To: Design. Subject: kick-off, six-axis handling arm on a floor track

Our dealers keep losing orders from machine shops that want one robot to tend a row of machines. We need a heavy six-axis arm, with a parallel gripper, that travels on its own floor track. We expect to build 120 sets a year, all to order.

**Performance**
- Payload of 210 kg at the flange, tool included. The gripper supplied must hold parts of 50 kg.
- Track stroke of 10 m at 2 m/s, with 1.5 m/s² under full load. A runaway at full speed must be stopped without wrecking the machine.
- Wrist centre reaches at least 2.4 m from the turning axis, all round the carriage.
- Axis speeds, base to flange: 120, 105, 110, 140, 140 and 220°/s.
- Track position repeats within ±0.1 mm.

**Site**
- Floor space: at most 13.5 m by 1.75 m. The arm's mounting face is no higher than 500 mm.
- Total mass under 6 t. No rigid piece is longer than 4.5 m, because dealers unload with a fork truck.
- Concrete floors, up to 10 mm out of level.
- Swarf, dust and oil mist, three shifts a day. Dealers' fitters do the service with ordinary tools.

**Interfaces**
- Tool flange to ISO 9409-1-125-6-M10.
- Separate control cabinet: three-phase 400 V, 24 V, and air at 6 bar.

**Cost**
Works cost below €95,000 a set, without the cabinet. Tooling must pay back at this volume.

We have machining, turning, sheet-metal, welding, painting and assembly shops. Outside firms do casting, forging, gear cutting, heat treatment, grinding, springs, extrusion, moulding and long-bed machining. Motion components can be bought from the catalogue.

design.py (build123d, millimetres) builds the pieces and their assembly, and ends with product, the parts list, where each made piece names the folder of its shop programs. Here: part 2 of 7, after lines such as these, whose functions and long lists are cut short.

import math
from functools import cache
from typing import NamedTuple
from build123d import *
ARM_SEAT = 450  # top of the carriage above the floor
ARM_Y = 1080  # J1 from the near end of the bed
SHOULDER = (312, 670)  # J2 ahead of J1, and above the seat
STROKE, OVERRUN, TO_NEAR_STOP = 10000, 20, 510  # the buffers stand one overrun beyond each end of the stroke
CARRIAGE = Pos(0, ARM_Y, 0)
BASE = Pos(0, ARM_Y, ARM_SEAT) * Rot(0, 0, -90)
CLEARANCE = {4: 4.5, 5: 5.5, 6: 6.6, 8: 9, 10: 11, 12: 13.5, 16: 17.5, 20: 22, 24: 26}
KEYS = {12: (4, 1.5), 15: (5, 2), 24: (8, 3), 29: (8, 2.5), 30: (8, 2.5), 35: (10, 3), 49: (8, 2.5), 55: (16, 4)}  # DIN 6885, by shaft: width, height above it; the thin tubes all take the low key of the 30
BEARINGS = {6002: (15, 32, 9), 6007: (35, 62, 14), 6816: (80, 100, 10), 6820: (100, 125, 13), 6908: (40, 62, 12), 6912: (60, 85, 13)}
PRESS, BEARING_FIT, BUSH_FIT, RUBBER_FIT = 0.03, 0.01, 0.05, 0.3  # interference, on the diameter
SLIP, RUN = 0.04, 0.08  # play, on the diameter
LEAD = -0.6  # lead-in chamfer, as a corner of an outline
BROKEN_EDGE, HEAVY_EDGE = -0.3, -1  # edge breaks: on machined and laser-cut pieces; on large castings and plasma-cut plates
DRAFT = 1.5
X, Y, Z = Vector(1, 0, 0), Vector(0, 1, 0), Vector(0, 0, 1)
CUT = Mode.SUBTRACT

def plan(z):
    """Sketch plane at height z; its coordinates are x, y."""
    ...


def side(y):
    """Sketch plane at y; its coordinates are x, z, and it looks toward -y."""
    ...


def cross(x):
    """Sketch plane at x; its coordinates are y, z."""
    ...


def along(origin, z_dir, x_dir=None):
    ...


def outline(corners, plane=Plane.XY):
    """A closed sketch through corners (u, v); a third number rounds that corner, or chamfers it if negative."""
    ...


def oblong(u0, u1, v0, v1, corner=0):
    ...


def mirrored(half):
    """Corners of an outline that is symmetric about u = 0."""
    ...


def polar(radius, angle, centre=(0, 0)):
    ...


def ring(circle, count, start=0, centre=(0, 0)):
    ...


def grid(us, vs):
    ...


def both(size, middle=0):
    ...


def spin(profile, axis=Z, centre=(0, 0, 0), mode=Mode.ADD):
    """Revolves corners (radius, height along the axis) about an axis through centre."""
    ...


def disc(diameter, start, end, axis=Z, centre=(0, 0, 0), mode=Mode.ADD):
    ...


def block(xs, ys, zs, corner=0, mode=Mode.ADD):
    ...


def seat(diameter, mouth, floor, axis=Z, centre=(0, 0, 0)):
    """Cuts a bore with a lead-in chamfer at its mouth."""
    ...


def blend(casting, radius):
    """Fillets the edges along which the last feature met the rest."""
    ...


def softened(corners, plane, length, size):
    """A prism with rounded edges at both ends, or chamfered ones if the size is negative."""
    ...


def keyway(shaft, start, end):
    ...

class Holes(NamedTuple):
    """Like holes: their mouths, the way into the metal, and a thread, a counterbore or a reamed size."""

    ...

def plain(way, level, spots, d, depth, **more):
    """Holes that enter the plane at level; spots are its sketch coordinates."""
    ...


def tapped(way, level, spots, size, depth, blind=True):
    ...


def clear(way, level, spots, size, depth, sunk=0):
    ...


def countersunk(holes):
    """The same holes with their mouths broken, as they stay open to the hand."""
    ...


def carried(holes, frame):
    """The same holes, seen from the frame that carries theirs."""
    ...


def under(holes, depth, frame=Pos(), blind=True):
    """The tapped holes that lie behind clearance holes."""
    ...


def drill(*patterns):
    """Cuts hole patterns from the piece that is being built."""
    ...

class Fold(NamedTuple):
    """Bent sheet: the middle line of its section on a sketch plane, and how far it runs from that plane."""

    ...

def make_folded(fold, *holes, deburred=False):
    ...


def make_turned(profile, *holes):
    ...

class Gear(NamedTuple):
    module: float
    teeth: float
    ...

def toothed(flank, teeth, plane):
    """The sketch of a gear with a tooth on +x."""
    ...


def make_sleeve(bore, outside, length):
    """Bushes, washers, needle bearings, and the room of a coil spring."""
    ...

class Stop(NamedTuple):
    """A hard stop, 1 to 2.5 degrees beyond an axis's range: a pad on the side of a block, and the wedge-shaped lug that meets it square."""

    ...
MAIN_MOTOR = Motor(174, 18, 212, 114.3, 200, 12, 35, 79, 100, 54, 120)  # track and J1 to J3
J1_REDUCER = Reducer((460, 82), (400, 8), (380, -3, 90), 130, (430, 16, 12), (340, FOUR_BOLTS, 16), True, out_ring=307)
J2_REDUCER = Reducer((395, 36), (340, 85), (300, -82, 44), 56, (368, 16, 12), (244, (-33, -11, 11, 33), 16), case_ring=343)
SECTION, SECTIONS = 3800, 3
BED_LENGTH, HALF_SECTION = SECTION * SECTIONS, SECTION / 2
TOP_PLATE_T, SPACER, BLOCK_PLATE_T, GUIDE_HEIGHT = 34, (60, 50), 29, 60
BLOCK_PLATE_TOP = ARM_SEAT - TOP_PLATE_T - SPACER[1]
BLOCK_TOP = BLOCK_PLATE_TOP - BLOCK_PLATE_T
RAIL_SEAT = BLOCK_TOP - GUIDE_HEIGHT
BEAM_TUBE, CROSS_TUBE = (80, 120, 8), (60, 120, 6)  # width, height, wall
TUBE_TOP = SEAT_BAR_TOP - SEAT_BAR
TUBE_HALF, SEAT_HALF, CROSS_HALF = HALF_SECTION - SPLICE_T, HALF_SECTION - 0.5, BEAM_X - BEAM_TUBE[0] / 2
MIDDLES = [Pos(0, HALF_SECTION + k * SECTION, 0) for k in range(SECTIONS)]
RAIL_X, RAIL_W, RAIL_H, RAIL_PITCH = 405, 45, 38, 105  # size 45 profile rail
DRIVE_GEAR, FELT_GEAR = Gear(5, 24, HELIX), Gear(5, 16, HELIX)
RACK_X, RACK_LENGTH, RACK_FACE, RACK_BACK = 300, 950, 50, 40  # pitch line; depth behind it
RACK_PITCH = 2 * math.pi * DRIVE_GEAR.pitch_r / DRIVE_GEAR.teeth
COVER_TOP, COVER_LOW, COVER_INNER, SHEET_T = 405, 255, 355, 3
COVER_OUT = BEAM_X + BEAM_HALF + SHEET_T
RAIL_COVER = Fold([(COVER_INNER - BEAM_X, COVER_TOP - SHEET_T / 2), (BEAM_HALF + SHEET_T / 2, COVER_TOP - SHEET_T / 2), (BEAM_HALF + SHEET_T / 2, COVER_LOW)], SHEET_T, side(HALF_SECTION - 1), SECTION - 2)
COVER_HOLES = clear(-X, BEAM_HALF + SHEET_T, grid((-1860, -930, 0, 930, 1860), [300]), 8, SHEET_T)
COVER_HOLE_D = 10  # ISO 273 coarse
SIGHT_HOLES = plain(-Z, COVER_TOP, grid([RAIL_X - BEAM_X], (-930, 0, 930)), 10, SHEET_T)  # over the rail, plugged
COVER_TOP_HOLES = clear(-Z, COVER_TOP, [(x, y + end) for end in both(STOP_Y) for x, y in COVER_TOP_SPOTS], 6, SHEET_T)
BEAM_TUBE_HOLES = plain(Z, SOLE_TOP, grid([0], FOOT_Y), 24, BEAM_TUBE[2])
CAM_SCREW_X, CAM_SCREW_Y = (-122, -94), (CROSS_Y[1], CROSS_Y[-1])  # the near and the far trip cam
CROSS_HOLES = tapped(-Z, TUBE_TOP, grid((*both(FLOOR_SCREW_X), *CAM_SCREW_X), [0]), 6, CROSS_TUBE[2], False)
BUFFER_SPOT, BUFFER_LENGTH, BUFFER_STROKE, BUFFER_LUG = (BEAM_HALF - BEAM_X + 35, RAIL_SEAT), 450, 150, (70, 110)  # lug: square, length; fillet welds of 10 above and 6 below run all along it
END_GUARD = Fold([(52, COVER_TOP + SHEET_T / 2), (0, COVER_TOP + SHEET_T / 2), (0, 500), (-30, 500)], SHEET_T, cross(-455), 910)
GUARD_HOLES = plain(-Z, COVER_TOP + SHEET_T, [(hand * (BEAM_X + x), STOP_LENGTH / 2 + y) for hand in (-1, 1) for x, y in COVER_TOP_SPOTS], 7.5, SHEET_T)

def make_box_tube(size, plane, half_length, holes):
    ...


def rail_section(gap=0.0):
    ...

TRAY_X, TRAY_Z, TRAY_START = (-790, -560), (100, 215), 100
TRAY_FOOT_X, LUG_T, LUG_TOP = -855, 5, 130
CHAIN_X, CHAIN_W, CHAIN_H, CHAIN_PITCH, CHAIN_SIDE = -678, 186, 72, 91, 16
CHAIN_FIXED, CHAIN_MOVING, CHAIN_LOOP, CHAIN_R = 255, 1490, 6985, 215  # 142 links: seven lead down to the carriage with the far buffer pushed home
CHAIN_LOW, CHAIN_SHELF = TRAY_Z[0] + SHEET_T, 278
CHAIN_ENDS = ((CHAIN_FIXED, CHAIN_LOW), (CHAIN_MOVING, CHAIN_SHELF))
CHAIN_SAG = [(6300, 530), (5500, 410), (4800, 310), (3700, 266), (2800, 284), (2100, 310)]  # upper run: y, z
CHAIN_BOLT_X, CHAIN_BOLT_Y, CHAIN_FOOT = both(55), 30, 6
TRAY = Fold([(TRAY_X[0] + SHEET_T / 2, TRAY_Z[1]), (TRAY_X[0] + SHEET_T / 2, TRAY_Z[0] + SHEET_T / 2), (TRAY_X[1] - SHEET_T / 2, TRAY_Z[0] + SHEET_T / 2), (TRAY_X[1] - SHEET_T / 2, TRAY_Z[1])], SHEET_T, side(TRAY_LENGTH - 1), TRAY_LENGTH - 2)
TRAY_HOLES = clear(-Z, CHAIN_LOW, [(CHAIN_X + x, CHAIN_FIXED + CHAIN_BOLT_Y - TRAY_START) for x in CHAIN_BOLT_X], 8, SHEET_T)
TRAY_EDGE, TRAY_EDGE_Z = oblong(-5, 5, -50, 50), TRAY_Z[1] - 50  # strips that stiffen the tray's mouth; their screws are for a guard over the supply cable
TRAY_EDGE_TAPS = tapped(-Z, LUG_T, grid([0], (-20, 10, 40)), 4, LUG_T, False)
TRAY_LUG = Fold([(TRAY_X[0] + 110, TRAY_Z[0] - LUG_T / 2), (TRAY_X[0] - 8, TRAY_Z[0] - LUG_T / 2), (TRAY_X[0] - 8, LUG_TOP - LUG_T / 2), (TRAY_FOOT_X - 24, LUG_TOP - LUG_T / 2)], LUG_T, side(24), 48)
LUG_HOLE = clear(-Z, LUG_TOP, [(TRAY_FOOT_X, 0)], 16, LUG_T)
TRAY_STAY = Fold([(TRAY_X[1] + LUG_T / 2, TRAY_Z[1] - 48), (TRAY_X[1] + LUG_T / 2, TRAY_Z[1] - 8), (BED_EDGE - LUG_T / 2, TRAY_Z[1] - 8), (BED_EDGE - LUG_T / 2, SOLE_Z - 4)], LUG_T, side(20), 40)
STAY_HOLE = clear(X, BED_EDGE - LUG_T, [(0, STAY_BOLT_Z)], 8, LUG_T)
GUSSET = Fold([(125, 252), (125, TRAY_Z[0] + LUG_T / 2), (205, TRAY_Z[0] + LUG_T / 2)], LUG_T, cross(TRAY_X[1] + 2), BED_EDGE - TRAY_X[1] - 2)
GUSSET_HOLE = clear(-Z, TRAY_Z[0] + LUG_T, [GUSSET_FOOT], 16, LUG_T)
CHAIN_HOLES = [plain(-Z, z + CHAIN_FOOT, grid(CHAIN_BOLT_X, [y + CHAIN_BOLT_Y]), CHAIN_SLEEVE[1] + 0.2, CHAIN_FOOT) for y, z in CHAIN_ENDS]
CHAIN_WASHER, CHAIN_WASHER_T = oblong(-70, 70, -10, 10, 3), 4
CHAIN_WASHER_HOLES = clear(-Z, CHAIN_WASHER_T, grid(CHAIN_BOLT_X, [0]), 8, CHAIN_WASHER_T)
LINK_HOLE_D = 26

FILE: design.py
CHAIN_CABLES = {  # x in the chain, diameter, y on the carriage's bracket
    "arm power": (-33, 26, 67), "arm signal": (-12, 12, 46), "track power": (3, 14, 31), "track signal": (17, 10, 17), "sensors": (28, 8, 6), "air": (70, 10, -5),
}
CHAIN_CLAMP = (60, 76)  # strain relief, from each end
CHAIN_GRIPS = [plain(Y, y + CHAIN_CLAMP[0], [(x, z + CHAIN_H / 2)], d, CHAIN_CLAMP[1] - CHAIN_CLAMP[0]) for y, z in CHAIN_ENDS for x, d, _ in CHAIN_CABLES.values()]


class Connector(NamedTuple):
    """A heavy-duty rectangular connector; sizes are length and width, heights are from the panel."""

    flange: tuple
    body: tuple
    window: tuple
    screws: tuple  # their two pitches, size
    rim: float
    top: float
    gland: float

    @property
    def holes(self):
        length, width, size = self.screws
        return clear(-Z, SOCKET_FLANGE, grid(both(length / 2), both(width / 2)), size, SOCKET_FLANGE)

    @property
    def insert(self):
        u, v = self.body[0] / 2 - 6, self.body[1] / 2 - 5
        return outline([(-u, -v, -8), (u, -v), (u, v), (-u, v)], plan(10))


POWER_CONNECTOR = Connector((165, 90), (132, 88), (120, 82), (148, 70, 6), 40, 145, 46)  # size 48 B, twelve modules
SIGNAL_CONNECTOR = Connector((93, 44), (73, 42), (60, 35), (83, 32, 4), 28, 92, 30)  # size 10 B
LATCH_PIN, SOCKET_BACK, SOCKET_FLANGE = 12, 14, 5.5  # above the socket's rim; behind the panel; thickness
INLET_Y, INLET_T, INLET_TOP = 140, 5, CHAIN_LOW + 102  # the inlet plate closes the tray ahead of the chain's fixed end
INLET_OUTLINE = [(TRAY_X[0] + SHEET_T, CHAIN_LOW, -5), (TRAY_X[1] - SHEET_T, CHAIN_LOW, -5), (TRAY_X[1] - SHEET_T, INLET_TOP, 3), (TRAY_X[0] + SHEET_T, INLET_TOP, 3)]
CONNECTOR_AT = along((CHAIN_X - 24, INLET_Y, CHAIN_LOW + 51), -Y, X)
AIR_PORT = tapped(Y, INLET_Y, [(CHAIN_X + CHAIN_CABLES["air"][0], CHAIN_LOW + CHAIN_H / 2)], 16, INLET_T, False)
INLET_TAPS = [under(POWER_CONNECTOR.holes, INLET_T, CONNECTOR_AT, False), AIR_PORT]
AIR_TAIL = 28
AIR_COUPLING = [(4, -AIR_TAIL), (6.8, -AIR_TAIL, LEAD), (6.8, -INLET_T), (8, -INLET_T), (8, 0), (11, 0), (11, 16, LEAD), (4, 16)]
# A welded terminal box encloses the back of the socket. Its lid has a gasket, and the cables leave it sheathed, through a gland frame
INLET_BOX_X, INLET_BOX_Y, INLET_LIP = both(83, CONNECTOR_AT.position.X), (INLET_Y + INLET_T, 225), 24
INLET_WALLS, INLET_LEVELS = (INLET_BOX_X[0] + SHEET_T / 2, INLET_BOX_X[1] - SHEET_T / 2), (INLET_TOP - SHEET_T / 2, CHAIN_LOW + SHEET_T / 2)
INLET_MOUTH = (INLET_BOX_X[0] + INLET_LIP, INLET_BOX_X[1] - INLET_LIP)
INLET_BOX = Fold([(INLET_MOUTH[0], INLET_LEVELS[0]), *grid(INLET_WALLS[:1], INLET_LEVELS), *grid(INLET_WALLS[1:], INLET_LEVELS[::-1]), (INLET_MOUTH[1], INLET_LEVELS[0])],
                 SHEET_T, side(INLET_BOX_Y[1]), INLET_BOX_Y[1] - INLET_BOX_Y[0])
INLET_LID, INLET_LID_T, GASKET_T, GASKET_GAP = oblong(*INLET_BOX_X, INLET_Y, INLET_BOX_Y[1] + INLET_T, 3), 2, 3, 2
INLET_LID_SCREWS = clear(-Z, INLET_TOP + GASKET_GAP + INLET_LID_T, grid((INLET_MOUTH[0] - 8, INLET_MOUTH[1] + 8), both(25, sum(INLET_BOX_Y) / 2)), 4, INLET_LID_T + GASKET_GAP)
INLET_BOX_TAPS = under(INLET_LID_SCREWS, SHEET_T, blind=False)
GLAND_PLATE_OUTLINE = [(INLET_BOX_X[0], CHAIN_LOW, -4), (INLET_BOX_X[1], CHAIN_LOW, -4), (INLET_BOX_X[1], INLET_TOP, 3), (INLET_BOX_X[0], INLET_TOP, 3)]
GLAND_FRAME, GLAND_WINDOW, EARTH_WAY = (120, 58, 15), oblong(-46, 46, -18, 18, 3), (38, 5)  # the earth wire: x in the chain, diameter
GLAND_FRAME_AT = along((CHAIN_X - 3, INLET_BOX_Y[1] + INLET_T, CHAIN_LOW + CHAIN_H / 2), Y, X)
GLAND_FRAME_SCREWS = clear(-Z, GLAND_FRAME[2], grid(both(53), both(22)), 4, GLAND_FRAME[2])
GLAND_FRAME_WAYS = [plain(Z, 0, [(CHAIN_X + x - GLAND_FRAME_AT.position.X, 0)], d, GLAND_FRAME[2]) for x, d, *_ in (*CHAIN_CABLES.values(), EARTH_WAY) if x <= EARTH_WAY[0]]
INLET_EARTH = tapped(Y, INLET_BOX_Y[1], [(-750, 182)], 6, INLET_T, False)
GLAND_PLATE_TAPS = [under(GLAND_FRAME_SCREWS, INLET_T, GLAND_FRAME_AT, False), INLET_EARTH]


def make_panel_socket(c):
    half = c.body[1] / 2
    with BuildPart() as socket:
        block(*(both(size / 2) for size in c.flange), (0, SOCKET_FLANGE), 4)
        block(*(both(size / 2) for size in c.body), (SOCKET_FLANGE, c.rim), 4)
        block(*(both(size / 2 - 1) for size in c.window), (-SOCKET_BACK, 0), 3)
        extrude(c.insert, c.rim - 10, mode=CUT)
        for hand in (-1, 1):
            extrude(outline(oblong(-12, 12, 12, c.rim + LATCH_PIN + 10, 8), side(half * hand)), -2 * hand)  # latch
        disc(6, *both(half + 4), Y, (0, 0, c.rim + LATCH_PIN), CUT)
        drill(c.holes)
    return socket.part


def make_panel_plug(c):
    length, half = c.body[0], c.body[1] / 2
    with BuildPart() as plug:
        extrude(c.insert, c.rim - 10)
        extrude(outline(oblong(*both(length / 2), *both(half), 8), plan(c.rim)), c.top - c.rim - 16, taper=4)
        disc(c.gland, c.rim, c.top)
        disc(6, *both(half + 4), Y, (0, 0, c.rim + LATCH_PIN))
    return plug.part


def socket_window(c, place, thickness):
    extrude(outline(oblong(*both(c.window[0] / 2), *both(c.window[1] / 2), 3), Plane(place)), -thickness, mode=CUT)


def make_inlet_plate():
    with BuildPart() as plate:
        extrude(outline(INLET_OUTLINE, side(INLET_Y)), -INLET_T)
        socket_window(POWER_CONNECTOR, CONNECTOR_AT, INLET_T)
        drill(*INLET_TAPS)
    return plate.part


def make_inlet_box():
    return make_folded(INLET_BOX, INLET_BOX_TAPS)


def make_gland_plate():
    with BuildPart() as plate:
        extrude(outline(GLAND_PLATE_OUTLINE, side(INLET_BOX_Y[1])), -INLET_T)
        extrude(outline(GLAND_WINDOW, Plane(GLAND_FRAME_AT)), -INLET_T, mode=CUT)
        drill(*GLAND_PLATE_TAPS)
    return plate.part


def make_gland_frame():
    length, width, height = GLAND_FRAME
    return make_flat(oblong(*both(length / 2), *both(width / 2), 5), Plane.XY, height, GLAND_FRAME_SCREWS, *GLAND_FRAME_WAYS)


def make_inlet_gasket():
    with BuildPart() as gasket:
        extrude(outline(INLET_LID, plan(INLET_TOP)), GASKET_T)
        block(INLET_MOUTH, INLET_BOX_Y, (INLET_TOP, INLET_TOP + GASKET_T), 3, CUT)
        drill(INLET_LID_SCREWS)
    return gasket.part


def make_inlet_lid():
    return make_flat(INLET_LID, plan(INLET_TOP + GASKET_GAP), INLET_LID_T, INLET_LID_SCREWS)


def make_tray_edge():
    return make_flat(TRAY_EDGE, Plane.XY, LUG_T, TRAY_EDGE_TAPS)


def make_chain_washer():
    return make_flat(CHAIN_WASHER, Plane.XY, CHAIN_WASHER_T, CHAIN_WASHER_HOLES)


def chain_path():
    """The chain's middle line, from its fixed end round the loop to the carriage."""
    low, high = CHAIN_LOW + CHAIN_H / 2, CHAIN_SHELF + CHAIN_H / 2
    top, landing = (0, CHAIN_LOOP, low + 2 * CHAIN_R), (0, CHAIN_MOVING + 2 * CHAIN_PITCH, high)
    return Wire([
        Edge.make_line((0, CHAIN_FIXED, low), (0, CHAIN_LOOP, low)),
        Edge.make_three_point_arc((0, CHAIN_LOOP, low), (0, CHAIN_LOOP + CHAIN_R, low + CHAIN_R), top),
        Edge.make_spline([Vector(p) for p in (top, *((0, y, z) for y, z in CHAIN_SAG), landing)], [-Y, -Y]),
        Edge.make_line(landing, (0, CHAIN_MOVING, high)),
    ])


def make_cable_chain():
    path = chain_path()
    count = round(path.length / CHAIN_PITCH)
    stations = [(path.position_at(k / count / 2), path.tangent_at(k / count / 2)) for k in range(2 * count + 1)]

    def spot(station, ahead, out):
        p = station[0] + station[1] * ahead + X.cross(station[1]) * out
        return (p.Y, p.Z)

    h, inner = CHAIN_H / 2, CHAIN_W / 2 - CHAIN_SIDE
    notched = [spot(s, a, o) for s in stations[2:-1:2] for a, o in ((-8, h), (0, 4), (8, h))]
    band = [spot(s, 0, -h) for s in stations[::-2]] + [spot(stations[0], 0, h), *notched, spot(stations[-1], 0, h)]
    bars = [outline([spot(s, a, o) for a, o, _ in oblong(-17, 17, *levels)], cross(0)) for s in stations[3:-2:2] for levels in ((h - 10, h - 1), (1 - h, 10 - h))]
    links = Face(outline(band).outer_wire(), [Pos(*spot(s, 0, 0)) * Wire.make_circle(LINK_HOLE_D / 2) for s in stations[3:-2:2]])
    with BuildPart() as chain:
        extrude([cross(x) * links for x in (inner, -CHAIN_W / 2)], CHAIN_SIDE, X)
        for y, z in CHAIN_ENDS:
            near, far = (y + d for d in CHAIN_CLAMP)
            bars.append(outline([(y, z), (far, z), (far, z + CHAIN_H - 2), (near, z + CHAIN_H - 2), (near, z + CHAIN_FOOT), (y, z + CHAIN_FOOT)], cross(0)))
        extrude(bars, inner, both=True)
        drill(*CHAIN_HOLES, *CHAIN_GRIPS)
    return chain.part


# ---------------------------------------------------------------- switches
CONDUIT, CONDUIT_Y, CONDUIT_Z = (32, 2), (7200, BED_LENGTH), 470  # diameter, wall
CONDUIT_X = COVER_OUT + LUG_T + CONDUIT[0] / 2
CONDUIT_CAP = [(3, -12), (14 + PRESS, -12, -1), (14 + PRESS, 0), (16, 0), (16, 4, 2), (3, 4)]
CONDUIT_POSTS = (0, 2, 4)  # the last right-hand cover's screws that also hold the conduit
POST_OUTLINE = oblong(-20, 20, 280, CONDUIT_Z + 12, 4)
POST_HOLE = clear(-X, LUG_T, [(0, 300)], 8, LUG_T)
HOOP_Y, HOOP_HEIGHT, HOOP_D, HOOP_R = (7230, 7630), 110, 20, 80  # a hoop on the conduit marks the station
STATION_Y, STATION_DROP = 7090, 37  # the station switch faces the edge of the carriage plate
SWITCH_PLATE_OUTLINE = [(-28, -58, 5), (28, -58, 5), (60, -24, 10), (190, -24, 5), (190, 24, 5), (-28, 24, 5)]
SWITCH_PLATE_HOLE = tapped(-X, LUG_T, [(0, -STATION_DROP)], 18, LUG_T, False)
SWITCH_THREAD, SWITCH_LENGTH = 88, 125
SWITCH_PROFILE = [(0, 0), (9, 0, LEAD), (9, SWITCH_THREAD), (8, SWITCH_THREAD), (8, SWITCH_LENGTH, -2), (0, SWITCH_LENGTH)]
SWITCH_SPOTS, SWITCH_GAP = [(-210, 575), (-170, 575)], 4  # two channels, on the carriage
# Each cam is set in its slots to trip the switches half way into the overrun, and holds them through the buffer's stroke
CAM_T, CAM_TOP, CAM_FLAG, CAM_FOOT = 5, 285, BUFFER_STROKE + OVERRUN, TUBE_TOP + SHEET_T
TRIP_CAM = Fold([(-225, CAM_TOP - CAM_T / 2), (-145, CAM_TOP - CAM_T / 2), (-145, CAM_FOOT + CAM_T / 2), (-80, CAM_FOOT + CAM_T / 2)], CAM_T, side(CAM_FLAG), CAM_FLAG)
NEAR_TRIP = ARM_Y + SWITCH_SPOTS[0][1] - TO_NEAR_STOP + OVERRUN / 2
CAMS_Y, CAM_SLOT = (NEAR_TRIP - CAM_FLAG, NEAR_TRIP + STROKE + OVERRUN), (15, 75)
CAM_SCREWS = clear(-Z, CAM_FOOT + CAM_T, grid(CAM_SCREW_X, [m.position.Y + y for m, y in zip(MIDDLES[::SECTIONS - 1], CAM_SCREW_Y)]), 6, CAM_T)


def make_flat(corners, plane, thickness, *holes):
    with BuildPart() as flat:
        extrude(outline(corners, plane), thickness)
        drill(*holes)
    return flat.part


# ---------------------------------------------------------------- carriage: x, y from J1, z from the floor
TOP_PLATE_OUTLINE = oblong(-475, 475, -345, 345, 35)
BLOCK_PLATE_OUTLINE = mirrored([(471, -320, 10), (471, 578, 10), (338, 578, 3), (338, 620, 10)])  # its tail passes between the far stop blocks
BUFFER_TIP, NEAR_END = BUFFER_LUG[1] + BUFFER_LENGTH, ARM_Y - TO_NEAR_STOP
STRIKER, STRIKER_Y = (50, 80), (BUFFER_TIP - NEAR_END, BED_LENGTH - BUFFER_TIP - NEAR_END - STROKE - 2 * OVERRUN)  # under the block plate, meets both buffers
STRIKER_SCREWS = clear(-Z, BLOCK_PLATE_TOP, grid(BUFFER_SPOT[:1], (20, 70, 150, 200)), 16, BLOCK_PLATE_T)
STRIKER_TAPS = under(STRIKER_SCREWS, 30)
BLOCK_W, BLOCK_LENGTH, BLOCK_FLANGE = 120, 139, 22  # size 45 flanged block
BLOCKS_AT = [Pos(x, y, RAIL_SEAT) for x, y in grid(both(RAIL_X), (-240, 130, 500))]
BLOCK_TAPS = tapped(-Z, GUIDE_HEIGHT, grid(both(50), both(40)), 12, BLOCK_FLANGE, False)
BLOCK_SCREWS = clear(-Z, BLOCK_PLATE_TOP, [(at.position.X + p.X, at.position.Y + p.Y) for at in BLOCKS_AT for p in BLOCK_TAPS.mouths], 12, BLOCK_PLATE_T)
SPACER_X, SPACER_HALF, SPACER_BOLT_Y = 312, 320, (-290, -80, 80, 290)
SPACER_HOLES = clear(-Z, SPACER[1], grid([0], SPACER_BOLT_Y), 16, SPACER[1])
TOP_PLATE_SCREWS = countersunk(clear(-Z, ARM_SEAT, grid(both(SPACER_X), SPACER_BOLT_Y), 16, TOP_PLATE_T, 17))
FOOT_T = 36
BASE_BOLTS = clear(-Z, FOOT_T, grid(both(245), both(272)) + grid(both(150), both(352)), 20, FOOT_T, 1)
BASE_DOWELS = plain(Z, 0, [(-80, 365), (-110, -365)], 16, 20.5, blind=True, reamed=True)
ON_CARRIAGE = CARRIAGE.inverse() * BASE
TOP_PLATE_DOWELS = carried(BASE_DOWELS, ON_CARRIAGE)._replace(way=-Z, depth=20)
ACCESSORY_HOLES = countersunk(tapped(-Z, ARM_SEAT, grid((-450, -418, 418, 450), (-305, -245, 245, 305)), 10, TOP_PLATE_T, False))
TOP_PLATE_HOLES = [TOP_PLATE_SCREWS, under(BASE_BOLTS, TOP_PLATE_T, ON_CARRIAGE, False), TOP_PLATE_DOWELS, ACCESSORY_HOLES]

DRIVE_AT = (RACK_X - DRIVE_GEAR.pitch_r, 495)  # behind the arm
DRIVE_PLATE_T, DRIVE_OPENING, GEARBOX_PILOT = 20, 176, 140
DRIVE_PLATE_OUTLINE = oblong(-140, 95, -118, 118, 10)
DRIVE_PLATE_AT = Pos(*DRIVE_AT, BLOCK_PLATE_TOP)
DRIVE_PLATE_SCREWS = clear(-Z, DRIVE_PLATE_T, grid((-118, 72), both(102)), 12, DRIVE_PLATE_T)
DRIVE_SLOT = 4  # travel for setting the backlash
GEARBOX_AT = DRIVE_PLATE_AT * Pos(0, 0, DRIVE_PLATE_T)
GEARBOX_SQUARE, GEARBOX_FLANGE, GEARBOX_BODY, GEARBOX_AXIS, GEARBOX_FACE = 168, 16, 140, 240, 185
GEARBOX_SCREWS = clear(-Z, GEARBOX_FLANGE, [(x, y) for x, y in grid(both(72), both(66))], 12, GEARBOX_FLANGE)
GEARBOX_INPUT = [(0, 9), (28, 9, LEAD), (28, 40), (40, 40), (40, 60), (28, 60), (28, GEARBOX_FACE - 33.5), (0, GEARBOX_FACE - 33.5)]
TRACK_MOTOR_AT = along((0, GEARBOX_FACE, GEARBOX_AXIS), -Y, -X)
GEARBOX_TAPS = under(MAIN_MOTOR.holes, 22, TRACK_MOTOR_AT, False)
DRIVE_PLATE_TAPS = under(GEARBOX_SCREWS, DRIVE_PLATE_T, Pos(0, 0, DRIVE_PLATE_T), False)
MESH_Z, PINION_FACE, PINION_SHAFT = RAIL_SEAT + RACK_FACE / 2, 46, 55
PINION_WASHER = [(8.75, 0), (36, 0, LEAD), (36, -8, -1), (8.75, -8)]
OUTPUT_TAP = tapped(Z, 1 - PINION_FACE / 2, [(0, 0)], 16, 32)
# A brush on each side of the pinion sweeps the rack. Its bristles are drawn as the tips of the teeth bend them; free, they reach the roots
BRUSH_W, BRUSH_FOOT, BRUSH_TIP = 28, (205, 265, 6), RACK_X - DRIVE_GEAR.module - RUN  # foot: x from, to, thickness
BRUSHES_AT = [Pos(0, y, BLOCK_TOP) for y in both(107, DRIVE_AT[1])]
BRUSH_SCREWS = clear(Z, -BRUSH_FOOT[2], [(215, 0), (238, 0)], 6, BRUSH_FOOT[2])

OILER_AT, FELT_FACE, OILER_ARM_T = (RACK_X - FELT_GEAR.pitch_r, -368), 42, 8
OILER_ARM_OUTLINE = [(20, -20, 8), (20, 92, 4), (-62, 92, 4), (-62, 50, 4), (-20, -20, 8)]
OILER_ARM_SCREWS = clear(-Z, OILER_ARM_T, [(-45, 72), (3, 72)], 8, OILER_ARM_T)
OILER_ARM_HOLE = clear(-Z, OILER_ARM_T, [(0, 0)], 12, OILER_ARM_T)
OILER_ARM_AT = Pos(*OILER_AT, BLOCK_PLATE_TOP)
AXLE_SHOULDER, AXLE_END = BLOCK_PLATE_TOP - MESH_Z, -FELT_FACE / 2 - 0.3
AXLE_THREAD = (12, AXLE_SHOULDER + 5, AXLE_SHOULDER + 22)  # size, from, to
AXLE_PROFILE = [(0, AXLE_END), (6 - RUN / 2, AXLE_END, LEAD), (6 - RUN / 2, -AXLE_END), (12, -AXLE_END, LEAD), (12, AXLE_SHOULDER, LEAD), (6, AXLE_SHOULDER), (6, AXLE_THREAD[2], -1), (0, AXLE_THREAD[2])]
AXLE_HOLES = [plain(-Z, AXLE_THREAD[2], [(0, 0)], 5, AXLE_THREAD[2] - 17, blind=True), plain(X, -6, [(0, 18.5)], 2.5, 12), tapped(Z, AXLE_END, [(0, 0)], 6, 13)]
AXLE_PORT = tapped(-Z, AXLE_THREAD[2], [(0, 0)], 6, 9)

LUBRICATOR_AT, BRACKET_T = (-345, 536, 575), 6  # middle of the pump's back
LUBE_BRACKET = Fold([(-272, BLOCK_PLATE_TOP + BRACKET_T / 2), (LUBRICATOR_AT[0] + BRACKET_T / 2, BLOCK_PLATE_TOP + BRACKET_T / 2), (LUBRICATOR_AT[0] + BRACKET_T / 2, 605)], BRACKET_T, side(LUBRICATOR_AT[1] + 40), 80)
LUBE_FOOT_SCREWS = clear(-Z, BLOCK_PLATE_TOP + BRACKET_T, grid([-295], both(28, LUBRICATOR_AT[1])), 8, BRACKET_T)
LUBE_SCREWS = clear(-X, LUBRICATOR_AT[0] + BRACKET_T, grid(both(28, LUBRICATOR_AT[1]), [LUBRICATOR_AT[2]]), 8, BRACKET_T)
LUBE_WINDOW = oblong(*both(24, LUBRICATOR_AT[1]), 430, 530, 8)
PUMP_TAPS = under(LUBE_SCREWS, 18, Pos(*LUBRICATOR_AT).inverse())
PUMP_AXIS, PUMP_OUTLET = (-88, 0, 0), (-55, 0, -68)
CHAIN_BRACKET_Y, BRIDGE_Z = CHAIN_MOVING - ARM_Y, 445  # the bracket bridges the rail cover
TIE_LOOP, TIE_X = [(-10, -3), (80, -3), (80, 24), (72, 30), (60, 30), (-10, 13)], (-490, -365)  # round bridge and cables
CHAIN_BRACKET = Fold([(-255, BLOCK_PLATE_TOP + BRACKET_T / 2), (-330, BLOCK_PLATE_TOP + BRACKET_T / 2), (-330, BRIDGE_Z), (-515, BRIDGE_Z), (-515, CHAIN_SHELF - BRACKET_T / 2), (CHAIN_X - CHAIN_W / 2, CHAIN_SHELF - BRACKET_T / 2)], BRACKET_T, side(CHAIN_BRACKET_Y + 80), 90)
CHAIN_BRACKET_SCREWS = clear(-Z, BLOCK_PLATE_TOP + BRACKET_T, grid([-280], both(22, CHAIN_BRACKET_Y + 40)), 8, BRACKET_T)
CHAIN_BRACKET_HOLES = clear(-Z, CHAIN_SHELF, [(CHAIN_X + x, CHAIN_BRACKET_Y + CHAIN_BOLT_Y) for x in CHAIN_BOLT_X], 8, BRACKET_T)
SWITCH_TAPS = tapped(-Z, BLOCK_PLATE_TOP, SWITCH_SPOTS, 18, BLOCK_PLATE_T, False)
CARRIAGE_EARTH = tapped(-Z, BLOCK_PLATE_TOP, [(-215, 510)], 6, 14)
BLOCK_PORT_Y = -59  # oil inlet on top of each guide block
BLOCK_PORTS = tapped(-Z, BLOCK_PLATE_TOP, [(at.position.X, at.position.Y + BLOCK_PORT_Y) for at in BLOCKS_AT], 6, 9)


class Manifold(NamedTuple):
    """A bought block on the carriage, with a row of ports on top."""

    spot: tuple
    count: int
    pitch: float
    width: float
    height: float

    @property
    def at(self):
        return Pos(*self.spot, BLOCK_PLATE_TOP)

    @property
    def holes(self):
        return clear(-Z, 5, grid(both(self.count * self.pitch / 2 + 6), [0]), 4, 5)

    def port(self, k):
        return Vector((k - (self.count - 1) / 2) * self.pitch, 0, self.height + 12)


METERING_BLOCK, SENSOR_BOX, VALVE = Manifold((-90, 505), 8, 16, 26, 24), Manifold((-150, 539), 5, 24, 34, 22), Manifold((-40, 575), 4, 26, 32, 34)
MANIFOLDS = (METERING_BLOCK, SENSOR_BOX, VALVE)
BLOCK_PLATE_HOLES = [
    BLOCK_SCREWS,
    STRIKER_SCREWS,
    CARRIAGE_EARTH,
    Holes(BLOCK_PORTS.mouths, -Z, BLOCK_PORTS.drilled()[0], BLOCK_PLATE_T),
    BLOCK_PORTS,
    *(under(m.holes, 8, m.at) for m in MANIFOLDS),
    tapped(-Z, BLOCK_PLATE_TOP, grid(both(SPACER_X), SPACER_BOLT_Y), 16, BLOCK_PLATE_T, False),
    SWITCH_TAPS,
    under(DRIVE_PLATE_SCREWS, BLOCK_PLATE_T, DRIVE_PLATE_AT, False),
    under(OILER_ARM_SCREWS, 17, OILER_ARM_AT),
    *(under(BRUSH_SCREWS, 12, at) for at in BRUSHES_AT),
    under(LUBE_FOOT_SCREWS, 17),
    under(CHAIN_BRACKET_SCREWS, 17),
]


def make_block_plate():
    with BuildPart() as plate:
        add(softened(BLOCK_PLATE_OUTLINE, plan(BLOCK_TOP), BLOCK_PLATE_T, HEAVY_EDGE))
        disc(DRIVE_OPENING, BLOCK_TOP, BLOCK_PLATE_TOP, Z, DRIVE_AT, CUT)
        drill(*BLOCK_PLATE_HOLES)
    return plate.part


def make_spacer_bar():
    return make_flat(oblong(*both(SPACER[0] / 2), *both(SPACER_HALF)), Plane.XY, SPACER[1], SPACER_HOLES)


def make_striker_bar():
    return make_flat(oblong(*both(STRIKER[0] / 2, BUFFER_SPOT[0]), *STRIKER_Y), plan(BLOCK_TOP), -STRIKER[1], STRIKER_TAPS)

def make_guide_block():
    low = GUIDE_HEIGHT - BLOCK_FLANGE
    with BuildPart() as guide:
        extrude(outline(mirrored([(43, 9.5), (43, low), (BLOCK_W / 2, low), (BLOCK_W / 2, GUIDE_HEIGHT, -1)]), side(0)), 49, both=True)
        block(both(42), both(BLOCK_LENGTH / 2), (10.5, GUIDE_HEIGHT - 2))  # ball returns and end seals
        extrude(outline(rail_section(0.03), side(0)), BLOCK_LENGTH, both=True, mode=CUT)
        spin(oblong(1.5, 6, GUIDE_HEIGHT - 3, GUIDE_HEIGHT), Z, (0, BLOCK_PORT_Y))  # oil inlet with its seal
        drill(BLOCK_TAPS)
    return guide.part


def make_drive_plate():
    with BuildPart() as plate:
        extrude(outline(DRIVE_PLATE_OUTLINE), DRIVE_PLATE_T)
        seat(GEARBOX_PILOT, DRIVE_PLATE_T, 0)
        with BuildSketch():
            with Locations(*((p.X, p.Y) for p in DRIVE_PLATE_SCREWS.mouths)):
                SlotCenterToCenter(DRIVE_SLOT, DRIVE_PLATE_SCREWS.d)
        extrude(amount=DRIVE_PLATE_T, mode=CUT)
        drill(DRIVE_PLATE_TAPS)
    return plate.part


def make_gearbox_case():
    centre = (0, 0, GEARBOX_AXIS)
    with BuildPart() as case:
        block(both(GEARBOX_SQUARE / 2), both(GEARBOX_SQUARE / 2), (0, GEARBOX_FLANGE), 8)
        spin([(0, -40), ((GEARBOX_PILOT - SLIP) / 2, -40, -2), ((GEARBOX_PILOT - SLIP) / 2, 0), (0, 0)])
        disc(GEARBOX_BODY, 0, GEARBOX_AXIS - 60)
        block(both(58), both(58), both(68, GEARBOX_AXIS), 10)
        disc(116, 0, GEARBOX_FACE - 22, Y, centre)
        extrude(outline(oblong(*both(MAIN_MOTOR.square / 2), *both(MAIN_MOTOR.square / 2, GEARBOX_AXIS), 12), side(GEARBOX_FACE)), 22)
        disc(PINION_SHAFT + 10 + RUN, -40, GEARBOX_AXIS + 30.1, mode=CUT)
        disc(100.2, 39.9, 80.1, mode=CUT)
        disc(56 + RUN, 0, GEARBOX_FACE, Y, centre, CUT)
        disc(80 + RUN, GEARBOX_FACE - 60.1, GEARBOX_FACE - 39.9, Y, centre, CUT)
        seat(MAIN_MOTOR.spigot, GEARBOX_FACE, GEARBOX_FACE - 7, Y, centre)
        drill(GEARBOX_SCREWS, GEARBOX_TAPS)
    return case.part


def make_gearbox_output():
    """Planet carrier and output shaft; the origin is the middle of the pinion."""
    flange, (width, proud), r = BLOCK_PLATE_TOP + DRIVE_PLATE_T - MESH_Z, KEYS[PINION_SHAFT], PINION_SHAFT / 2 - SLIP / 2
    with BuildPart() as shaft:
        spin([(0, 1 - PINION_FACE / 2), (r, 1 - PINION_FACE / 2, LEAD), (r, PINION_FACE / 2), (0, PINION_FACE / 2)])
        disc(PINION_SHAFT + 10, PINION_FACE / 2, flange + GEARBOX_AXIS + 30)
        disc(100, flange + 40, flange + 80)
        block((0, r + proud), both(width / 2), both(PINION_FACE / 2 - 3))
        drill(OUTPUT_TAP)
    return shaft.part


def make_helical_pinion(gear, face, bore):
    """A tooth is centred on +x at half the face."""
    twist = math.degrees(face * math.tan(math.radians(gear.helix)) / gear.pitch_r)
    with BuildPart() as pinion:
        teeth = toothed(gear.flank(), gear.teeth, plan(-face / 2).rotated((0, 0, -twist / 2)))
        add(Solid.extrude_linear_with_rotation(teeth, (0, 0, -face / 2), (0, 0, face), twist))
        seat(bore, face / 2, -face / 2)
        if bore in KEYS:
            keyway(bore, -face / 2, face / 2)
    return pinion.part


def in_mesh(gear, at):
    """A pinion's place on the carriage, turned so that it has rolled there from the middle of a rack."""
    return CARRIAGE * Pos(*at, MESH_Z) * Rot(0, 0, -math.degrees((ARM_Y + at[1] - RACK_LENGTH) % RACK_PITCH / gear.pitch_r))


def make_lubricator_pump():
    with BuildPart() as pump:
        block((-132, 0), both(40), (-36, 26), 8)
        spin([(0, 26), (48, 26), (56, 34), (56, 46), (0, 46)], Z, PUMP_AXIS)
        disc(38, -54, -40, Y, (-105, 0, -6))  # pressure gauge
        disc(22, -58, -40, Y, (-45, 0, -8))  # pressure switch
        disc(16, PUMP_OUTLET[2], -36, Z, PUMP_OUTLET[:2])
        drill(PUMP_TAPS)
    return pump.part


def make_manifold(m):
    half = m.count * m.pitch / 2
    with BuildPart() as manifold:
        block(both(half + 12), both(m.width / 2), (0, 5), 4)
        block(both(half), both(m.width / 2), (0, m.height), 2)
        for k in range(m.count):
            disc(0.65 * m.pitch, -12, 0, Z, m.port(k))
        drill(m.holes)
    return manifold.part


def make_cable_tie():
    with BuildPart() as tie:
        loop = outline(TIE_LOOP, Plane.YZ)
        extrude(Face(loop.outer_wire().offset_2d(1.5)) - loop, 4, both=True)
    return tie.part


RESERVOIR = [(0, 46), (52, 46), (52, 190), (49, 190), (49, 49), (0, 49)]
RESERVOIR_LID = [(0, 190), (54, 190), (54, 214, 6), (12, 216), (12, 220), (0, 220)]


def make_beam_tube():
    return make_box_tube(BEAM_TUBE, Plane.XZ, TUBE_HALF, BEAM_TUBE_HOLES)


def make_cross_member():
    return make_box_tube(CROSS_TUBE, Plane.YZ, CROSS_HALF, CROSS_HOLES)


def make_rail_cover():
    return make_folded(RAIL_COVER, COVER_HOLES._replace(d=COVER_HOLE_D), COVER_TOP_HOLES, SIGHT_HOLES, deburred=True)


def make_end_guard():
    return make_folded(END_GUARD, GUARD_HOLES, deburred=True)


def make_chain_tray():
    return make_folded(TRAY, TRAY_HOLES, deburred=True)


def make_tray_lug():
    return make_folded(TRAY_LUG, LUG_HOLE)


def make_tray_stay():
    return make_folded(TRAY_STAY, STAY_HOLE)


def make_tray_gusset():
    return make_folded(GUSSET, GUSSET_HOLE)


def make_switch_conduit():
    return make_sleeve(CONDUIT[0] - 2 * CONDUIT[1], CONDUIT[0], CONDUIT_Y[1] - CONDUIT_Y[0])


def make_conduit_post():
    return make_flat(POST_OUTLINE, Plane.YZ, LUG_T, POST_HOLE)


def make_switch_plate():
    return make_flat(SWITCH_PLATE_OUTLINE, Plane.YZ, LUG_T, SWITCH_PLATE_HOLE)


def make_conduit_hoop():
    (near, far), low = HOOP_Y, CONDUIT[0] / 2
    with BuildPart() as hoop:
        with BuildLine(Plane.YZ):
            FilletPolyline((near, low), (near, low + HOOP_HEIGHT), (far, low + HOOP_HEIGHT), (far, low), radius=HOOP_R)
        with BuildSketch(plan(low)):
            with Locations((0, near)):
                Circle(HOOP_D / 2)
        sweep()
    return hoop.part


def make_trip_cam():
    with BuildPart() as cam:
        extrude(TRIP_CAM.section(), TRIP_CAM.length)
        with BuildSketch(plan(CAM_FOOT)):
            with Locations(*grid(CAM_SCREW_X, [sum(CAM_SLOT) / 2])):
                SlotCenterToCenter(CAM_SLOT[1] - CAM_SLOT[0], CLEARANCE[6], rotation=90)
        extrude(amount=CAM_T, mode=CUT)
    return cam.part


def make_carriage_plate():
    with BuildPart() as plate:
        add(softened(TOP_PLATE_OUTLINE, plan(ARM_SEAT - TOP_PLATE_T), TOP_PLATE_T, HEAVY_EDGE))
        drill(*TOP_PLATE_HOLES)
    return plate.part


def make_drive_pinion():
    return make_helical_pinion(DRIVE_GEAR, PINION_FACE, PINION_SHAFT)


def make_pinion_washer():
    return make_turned(PINION_WASHER)


def make_rack_brush():
    (back, front, thickness), low = BRUSH_FOOT, RAIL_SEAT - BLOCK_TOP
    with BuildPart() as brush:
        block((back, front), both(BRUSH_W / 2), (-thickness, 0))
        block((front - 12, front), both(BRUSH_W / 2), (low, 0))
        block((front, BRUSH_TIP), both(BRUSH_W / 2 - 3), (low, low + RACK_FACE))  # bristles
        drill(BRUSH_SCREWS)
    return brush.part


def make_oiler_arm():
    return make_flat(OILER_ARM_OUTLINE, Plane.XY, OILER_ARM_T, OILER_ARM_SCREWS, OILER_ARM_HOLE)


def make_oiler_axle():
    return make_turned(AXLE_PROFILE, *AXLE_HOLES, AXLE_PORT)


def make_chain_bracket():
    return make_folded(CHAIN_BRACKET, CHAIN_BRACKET_SCREWS, CHAIN_BRACKET_HOLES, deburred=True)


def make_lubricator_bracket():
    with BuildPart() as bracket:
        extrude(LUBE_BRACKET.section(), LUBE_BRACKET.length)
        extrude(outline(LUBE_WINDOW, cross(LUBRICATOR_AT[0])), BRACKET_T, mode=CUT)
        drill(LUBE_FOOT_SCREWS, LUBE_SCREWS)
    return bracket.part


# ---------------------------------------------------------------- arm base: origin on J1 at the seat
BASE_FOOT, BASE_RELIEF = oblong(-325, 325, -400, 400, 28), (245, 10)  # the foot stands on two pads: their inner edge, height
BASE_TOP, BASE_FLANGE = 215, 187
BASE_CONE = [(0, 20), (322, 20), (322, FOOT_T + 1), (314, FOOT_T + 2, 8), (276, 156, 30), (254, 176, 25), (238, BASE_TOP), (0, BASE_TOP)]
BASE_ROOM = [(0, 0), (296, 0), (296, 36, 20), (258, 146, 20), (234, BASE_FLANGE - 2, 4), (196, BASE_FLANGE - 2), (196, BASE_TOP + 10), (0, BASE_TOP + 10)]
STOP_BOSS, STOP_BOSS_TOP = oblong(-45, 127, -374, -200, 10), 184
STOP_SEAT, STOP_SEAT_TOP = oblong(5, 95, -342, -262, 8), STOP_BOSS_TOP + 3
FRONT_PAD, RIB_Y = oblong(270, 322, -100, 100, 6), -319
PANEL_X, PANEL_T, CONNECTOR_BOX, CONNECTOR_BOX_TOP, BASE_ROOF = -400, 5, (-248, 130), 192, 163
PANEL_OUTLINE = oblong(CONNECTOR_BOX[0] + 6, CONNECTOR_BOX[1] - 6, 16, CONNECTOR_BOX_TOP - 6, 8)
PANEL_SCREWS = clear(X, PANEL_X - PANEL_T, grid((-231, -59, 113), (27, 175)), 6, PANEL_T)
POWER_Y, SIGNAL_Y, SOCKET_Z = -168, -92, 101
POWER_AT, SIGNAL_AT = (along((PANEL_X - PANEL_T, y, SOCKET_Z), -X, Z) for y in (POWER_Y, SIGNAL_Y))
PANEL_SOCKETS = [(POWER_CONNECTOR, POWER_AT), (SIGNAL_CONNECTOR, SIGNAL_AT)]
BATTERY_AT = along((PANEL_X - PANEL_T, 45, 100), -X, Z)
BATTERY_SCREWS = clear(-Z, 5, grid(both(52), [0]), 4, 5)
AIR_AT = (-42, 100)
PANEL_TAPS = [*(under(c.holes, PANEL_T, at, False) for c, at in PANEL_SOCKETS), under(BATTERY_SCREWS, PANEL_T, BATTERY_AT, False)]
PANEL_WAYS = plain(X, PANEL_X - PANEL_T, [AIR_AT, (BATTERY_AT.position.Y, BATTERY_AT.position.Z)], 18, PANEL_T)
BASE_EARTH = tapped(-Z, CONNECTOR_BOX_TOP, [(-372, -140)], 6, 14)
EYE_HOLES = tapped(-Z, FOOT_T, grid(both(268), both(358)), 20, FOOT_T, False)
EYE_TURNS = (70, 90, 20, 62)
J1_AT = Pos(0, 0, BASE_TOP)
J1_CASE_SPOTS = ring(*J1_REDUCER.case_bolts[:2], 180 / J1_REDUCER.case_bolts[1])
J1_CASE_SCREWS = clear(Z, BASE_FLANGE - 2, J1_CASE_SPOTS, 12, BASE_TOP - BASE_FLANGE + 2, 2)
J1_CASE_TAPS = [tapped(Z, 0, J1_CASE_SPOTS, 12, 26), carried(tapped(-Y, J1_REDUCER.flange[0] / 2, [(0, 32)], 16, 20), Rot(0, 0, -22.5))]
DRAIN_PIPE = [(0, -14), (8, -14, LEAD), (8, 0), (10, 0), (10, 62), (13, 62), (13, 80, -2), (0, 80)]
STOP_BOSS_TAP = tapped(-Z, STOP_SEAT_TOP, [(45, -305)], 20, 25, False)  # the bolt blanks the seat of an optional stop, which cuts J1 to under a turn; at 370 degrees the controller ends its travel
CONE_FLANK = [Vector(r, 0, z) for r, z, *_ in BASE_CONE[-3:-1]]
CONE_TAP = carried(Holes([(CONE_FLANK[0] + 2 * CONE_FLANK[1]) / 3], (CONE_FLANK[1] - CONE_FLANK[0]).cross(Y).normalized(), 6, 10, True, True), Rot(0, 0, 45))  # for the user's cable clip, blanked by a screw
BASE_CLAMP, BASE_CLAMP_NUT = (121, 93, 30), 12  # DIN 3015-1 group 7: width, height, length; its tapped plate
BASE_CLAMP_AT = along((-285, -143, BASE_ROOF - BASE_CLAMP[1] / 2), X, Y)
BASE_CLAMP_HOLES = clear(-Y, BASE_CLAMP[1] / 2, grid(both(47), [0]), 6, BASE_CLAMP[1] - BASE_CLAMP_NUT)
BASE_CLAMP_TAPS = under(BASE_CLAMP_HOLES, BASE_CLAMP_NUT, blind=False)
BASE_CLAMP_SCREWS = clear(-Z, CONNECTOR_BOX_TOP, [(p.X, p.Y) for p in carried(BASE_CLAMP_HOLES, BASE_CLAMP_AT).mouths], 6, CONNECTOR_BOX_TOP - BASE_ROOF)
BASE_HOLES = [BASE_DOWELS, EYE_HOLES, J1_CASE_SCREWS, STOP_BOSS_TAP, BASE_EARTH, CONE_TAP, BASE_CLAMP_SCREWS, under(PANEL_SCREWS, 16)]


@cache
def base_skin():
    low = BASE_RELIEF[1]
    with BuildPart() as base:
        extrude(outline(BASE_FOOT, plan(low)), FOOT_T - low, taper=DRAFT)
        fillet(base.edges().group_by(Axis.Z)[-1], 4)
        for hand in (-1, 1):
            extrude(outline(oblong(-323, 323, hand * BASE_RELIEF[0], hand * 398, 26), plan(low)), -low, taper=DRAFT)
        spin(BASE_CONE)
        for corners, top in ((STOP_BOSS, STOP_BOSS_TOP), (STOP_SEAT, STOP_SEAT_TOP), (FRONT_PAD, 54)):
            with BuildPart() as boss:
                extrude(outline(corners, plan(FOOT_T - 6)), top - FOOT_T + 6, taper=DRAFT)
                if corners is STOP_BOSS:
                    fillet(boss.edges().group_by(Axis.Z)[-1], 5)
        loft([outline(oblong(110, x, *both(half, RIB_Y), 4), plan(z)) for x, half, z in ((222, 10, FOOT_T - 4), (128, 6, STOP_BOSS_TOP - 20))])
        (near, far), lean = CONNECTOR_BOX, 5
        extrude(outline([(near, low), (far, low), (far - lean, CONNECTOR_BOX_TOP, 8), (near + lean, CONNECTOR_BOX_TOP, 8)], cross(PANEL_X)), 270)
    return base.part


@cache
def base_room():
    with BuildPart() as room:
        spin(BASE_ROOM)
        extrude(outline(oblong(CONNECTOR_BOX[0] + 28, CONNECTOR_BOX[1] - 28, 40, BASE_ROOF, 14), cross(PANEL_X - 10)), 262)
        block((-24, 106), (-352, -200), (FOOT_T + 4, STOP_BOSS_TOP - 22), 10)
    return room.part


def make_arm_base():
    with BuildPart() as base:
        add(base_skin())
        add(base_room(), mode=CUT)
        seat(J1_REDUCER.body[0], BASE_TOP, BASE_TOP - 10)
        drill(BASE_BOLTS, *BASE_HOLES)
    return base.part


def make_battery_box():
    with BuildPart() as box:
        block(both(60), both(42), (0, 5), 5)
        block(both(42), both(40), (5, 72), 10)
        disc(PANEL_WAYS.d - 1, -2 * PANEL_T, 0)  # sleeve of its lead
        drill(BATTERY_SCREWS)
    return box.part


def make_connector_panel():
    with BuildPart() as panel:
        add(softened(PANEL_OUTLINE, cross(PANEL_X), -PANEL_T, BROKEN_EDGE))
        for connector, place in PANEL_SOCKETS:
            socket_window(connector, place, PANEL_T)
        drill(PANEL_SCREWS, PANEL_WAYS, *PANEL_TAPS)
    return panel.part


# ---------------------------------------------------------------- turret and J1 drive
TURRET_LOW, TURRET_HUB = 300, 380
J1_FACE = BASE_TOP + J1_REDUCER.carrier[2]
CENTRE_GEAR, J1_PINION = Gear(2.5, 112), Gear(2.5, 40)
J1_MOTOR_ANGLE, J1_MOTOR_Z = -107, 450
J1_MOTOR = polar(CENTRE_GEAR.pitch_r + J1_PINION.pitch_r, J1_MOTOR_ANGLE)
J1_MOTOR_AT = along((*J1_MOTOR, J1_MOTOR_Z), -Z, -X)
J1_OUT_AT = J1_AT * Rot(0, 0, J1_MOTOR_ANGLE)
J1_TEETH, J1_CHAMBER_TOP, CABLE_TUBE = (322, 346), 354, (84, 76, 208)  # tube: outside, bore, lower end
CENTRE_RELIEF = (118, J1_CHAMBER_TOP + BEARINGS[6820][2] + 1.5)  # diameter, floor: clears the centre bearing's inner ring and seal
TURRET_DISC = [(0, TURRET_LOW), (282, TURRET_LOW), (280, 334, 8), (202, 342, 14), (186, TURRET_HUB, 12), (0, TURRET_HUB)]
J1_CHAMBER = [(0, TURRET_LOW - 10), (150, TURRET_LOW - 10), (149, J1_CHAMBER_TOP, 5), (38, J1_CHAMBER_TOP), (38, TURRET_HUB + 10), (0, TURRET_HUB + 10)]
J2_CENTRE = (SHOULDER[0], 0, SHOULDER[1])
J2_FACE, J2_MOTOR_Y, J2_BARREL_R = -73, -208, 198
J2_BARREL = [(0, J2_FACE), (J2_BARREL_R, J2_FACE), (J2_BARREL_R, -186, 6), (186, -188, 3), (180, -200, 6), (0, -200)]
J2_CHAMBER = [(0, J2_FACE + 10), (166, J2_FACE + 10), (166, -88), (173, -94), (173, -172, 10), (32, -172), (32, J2_MOTOR_Y - 10), (0, J2_MOTOR_Y - 10)]
J2_AT = along((SHOULDER[0], J2_FACE, SHOULDER[1]), Y, X)
J2_MOTOR_AT = along((SHOULDER[0], J2_MOTOR_Y, SHOULDER[1]), Y, -Z)
COLUMN = [(TURRET_LOW, 10, 262, -216, -6, 60), (450, 105, 310, -200, -30, 40), (620, 140, 450, -182, -80, 24)]  # z, x from, to, y from, to, corner
COLUMN_WALL, COLUMN_WINDOW = 18, oblong(-128, -62, 374, 432, 12)
J2_RELIEF_R, J2_RELIEF_END, J2_RELIEF_ROOT = J2_BARREL_R + 4, 60, 12  # clears the J2 reducer's flange; in the column its root is rounded
COLUMN_RELIEF = [(0, J2_FACE), (J2_RELIEF_R + J2_RELIEF_ROOT, J2_FACE, J2_RELIEF_ROOT), (J2_RELIEF_R + J2_RELIEF_ROOT, J2_RELIEF_END), (0, J2_RELIEF_END)]
COLUMN_HAUNCH = [(190, -115), (225, -105), (300, -30), (300, 0), (190, 0)]  # about J2: ties the column's inner wall into the barrel, under that relief
COLUMN_WEB, COLUMN_WEB_Y = [(270, 430, 6), (350, 454, 40), (410, 502, 6), (270, 502, 6)], (-158, -50)  # rounds the crotch between column and barrel
MOTOR_PAD, INPUT_SEAL = 92, (56, 80, 8)
BALANCER_PIVOT, BALANCER_Y, EAR_GAP, EAR_T, TRUNNION_D = (-350, 640), 178, 139, 30, 40
EAR_PAD, EAR_FACE, TRUNNION_TIP = 84, 172, 116.5  # the pins seat on milled pads, and their tips locate the can between the cast ears
COLUMN_RIB, COLUMN_RIB_X = [(-170, 326), (-322, 326), (-322, 364, 6), (-192, 516, 6), (-170, 516)], (170, 190)
DECK = [(150, 0), (150, 180), (-50, 340, 20), (-415, 340, 20), (-415, 16, 20), (0, 16)]
INNER_EAR = [(-420, TURRET_LOW), (-150, TURRET_LOW), (-150, 372), (-322, 692, 45), (-402, 692, 45)]
OUTER_EAR = [(-420, TURRET_LOW), (-10, TURRET_LOW), (80, 344, 40), (208, 344), (205, 428, 10), (-170, 428, 80), (-322, 692, 45), (-402, 692, 45)]
POCKET_Y, POCKET_X, POCKET_Z = 350, (152, -72), 385
POCKET = (210, 90, 8, 104)  # fork pocket: width, height, wall, length
POCKET_WINDOW = (76, 44, 14)
POCKET_SCREWS = clear(-Y, POCKET[2], grid(both(22), [0]), 12, POCKET[2])
POCKETS_AT = [Pos(x, hand * POCKET_Y, POCKET_Z) * Rot(0, 0, 90 - 90 * hand) for hand in (-1, 1) for x in POCKET_X]
POCKET_LUG = [(-190, TURRET_LOW), (-346, TURRET_LOW), (-346, 424, 6), (-316, 424, 8), (-306, 338, 25), (-190, 332)]
POCKET_PAD = (38, 29)
J2_STOP, J2_STOP_ANGLES = Stop(32, (50, 20), 228, -63, 20.5, (204, 260)), (132, -48.5)
J2_STOPS_AT = [Pos(*J2_CENTRE) * Rot(0, a, 0) for a in J2_STOP_ANGLES]
J2_PAD_TAPS = [J2_STOP.tap(hand, at) for hand, at in zip((1, -1), J2_STOPS_AT)]
TURRET_CLAMP_AT = along((40, 330, 428), Z, (1, 7, 0))
CLAMP_AXIS, HARNESS_D = 30, 42
CLAMP_SCREWS = clear(-Z, 8, grid([0], both(34)), 6, 8)
J2_PORTS = tapped(Y, -200, [polar(150, a, SHOULDER) for a in (180, 90, 0)], 8, 28, False)  # grease inlet, vent and outlet; the last two are unplugged for filling
J2_RIM_TAPS = countersunk(tapped(Y, -200, ring(336, 30, 6, SHOULDER), 5, 8))  # for an optional motor guard
J1_PORT = tapped(-Z, TURRET_HUB, [(-120, -30)], 8, TURRET_HUB - J1_CHAMBER_TOP, False)  # grease inlet
J1_OUTLET = carried(tapped(-X, 82, [(0, 402)], 8, 23, False), Pos(*J1_MOTOR) * Rot(0, 0, -70))
TURRET_TOOLING = plain(-Z, 345, [(255, 45), (225, 130), (60, -258), (-235, -105), (-300, 200), (-120, 280)], 8, 345 - TURRET_LOW)
TRUNNION_BORES = [plain(Y * hand, BALANCER_Y - hand * EAR_FACE, [BALANCER_PIVOT], TRUNNION_D, EAR_FACE - EAR_GAP, reamed=True) for hand in (1, -1)]
TRUNNIONS_AT = [along((BALANCER_PIVOT[0], BALANCER_Y + hand * TRUNNION_TIP, BALANCER_PIVOT[1]), Y * hand, X) for hand in (-1, 1)]
TRUNNION_LENGTH = EAR_FACE - TRUNNION_TIP
TRUNNION_SCREWS = clear(-Z, TRUNNION_LENGTH + 6, ring(60, 2), 6, 6)
TURRET_TAPS = [
    J1_PORT,
    J1_OUTLET,
    J2_RIM_TAPS,
    *(under(TRUNNION_SCREWS, 13, at) for at in TRUNNIONS_AT),
    under(J1_REDUCER.out_holes, 28, J1_OUT_AT),
    under(MAIN_MOTOR.holes, 25, J1_MOTOR_AT, False),
    under(J2_REDUCER.case_holes, 26, J2_AT),
    under(MAIN_MOTOR.holes, 21, J2_MOTOR_AT),
    *(under(POCKET_SCREWS, 21, at) for at in POCKETS_AT),
    under(CLAMP_SCREWS, 12, TURRET_CLAMP_AT),
    *J2_PAD_TAPS,
]


def column(wall):
    return [outline(oblong(x0 + wall, x1 - wall, y0 + wall, y1 - wall, r - wall / 2), plan(z)) for z, x0, x1, y0, y1, r in COLUMN]


@cache
def turret_skin():
    with BuildPart() as turret:
        spin(TURRET_DISC)
        extrude(outline(DECK, plan(TURRET_LOW)), 24, taper=DRAFT)
        blend(turret, 3)
        loft(column(0))
        blend(turret, 10)
        chamfer(turret.edges().group_by(Axis.Z)[0], -HEAVY_EDGE)
        spin(COLUMN_RELIEF, Y, J2_CENTRE, CUT)
        for at in J2_STOPS_AT:
            add(at * softened(oblong(*both(J2_STOP.half), 170, J2_STOP.span[1], 6), side(-36), 115, 4))
        disc(2 * J2_RELIEF_R, J2_FACE, J2_RELIEF_END, Y, J2_CENTRE, CUT)
        spin(J2_BARREL, Y, J2_CENTRE)
        blend(turret, 3)
        rim = turret.edges().filter_by_position(Axis.Y, *both(0.01, J2_FACE)).filter_by(GeomType.CIRCLE)
        chamfer(rim.filter_by(lambda edge: math.isclose(edge.radius, J2_BARREL_R)), -HEAVY_EDGE)
        with BuildPart():
            add(softened(COLUMN_WEB, side(COLUMN_WEB_Y[1]), COLUMN_WEB_Y[1] - COLUMN_WEB_Y[0], 4))
            spin(COLUMN_RELIEF, Y, J2_CENTRE, CUT)
        add(softened(oblong(*both(MOTOR_PAD, SHOULDER[0]), *both(MOTOR_PAD, SHOULDER[1]), 18), side(J2_MOTOR_Y), -12, HEAVY_EDGE))
        blend(turret, 6)
        spin([(0, 320), (98, 320), (96, 342), (84, 346, 8), (80, 430), (0, 430)], Z, J1_MOTOR)
        add(softened(oblong(*both(MOTOR_PAD, J1_MOTOR[0]), *both(MOTOR_PAD, J1_MOTOR[1]), 18), plan(J1_MOTOR_Z), -25, HEAVY_EDGE))
        blend(turret, 10)
        add(softened(INNER_EAR, side(BALANCER_Y - EAR_GAP), EAR_T, 4))
        add(softened(OUTER_EAR, side(BALANCER_Y + EAR_GAP), -EAR_T, 4))
        for hand in (-1, 1):
            foot, face = hand * (EAR_GAP + 5), hand * EAR_FACE
            spin([(0, foot), (EAR_PAD / 2, foot), (EAR_PAD / 2, face, HEAVY_EDGE), (0, face)], Y, (BALANCER_PIVOT[0], BALANCER_Y, BALANCER_PIVOT[1]))
        add(softened([(40, 310), (190, 310), (300, 352), (335, 352), (335, 424), (150, 424, 30)], cross(172), 28, 4))
        for x in POCKET_X:
            add(softened(POCKET_LUG, cross(x - 46), 92, 4))
            for hand in (-1, 1):
                extrude(outline(oblong(*both(POCKET_PAD[0], x), *both(POCKET_PAD[1], POCKET_Z), 8), side(hand * POCKET_Y)), 8 * hand)
                blend(turret, 2)
        add(softened(COLUMN_RIB, cross(COLUMN_RIB_X[0]), COLUMN_RIB_X[1] - COLUMN_RIB_X[0], 4))
    return turret.part
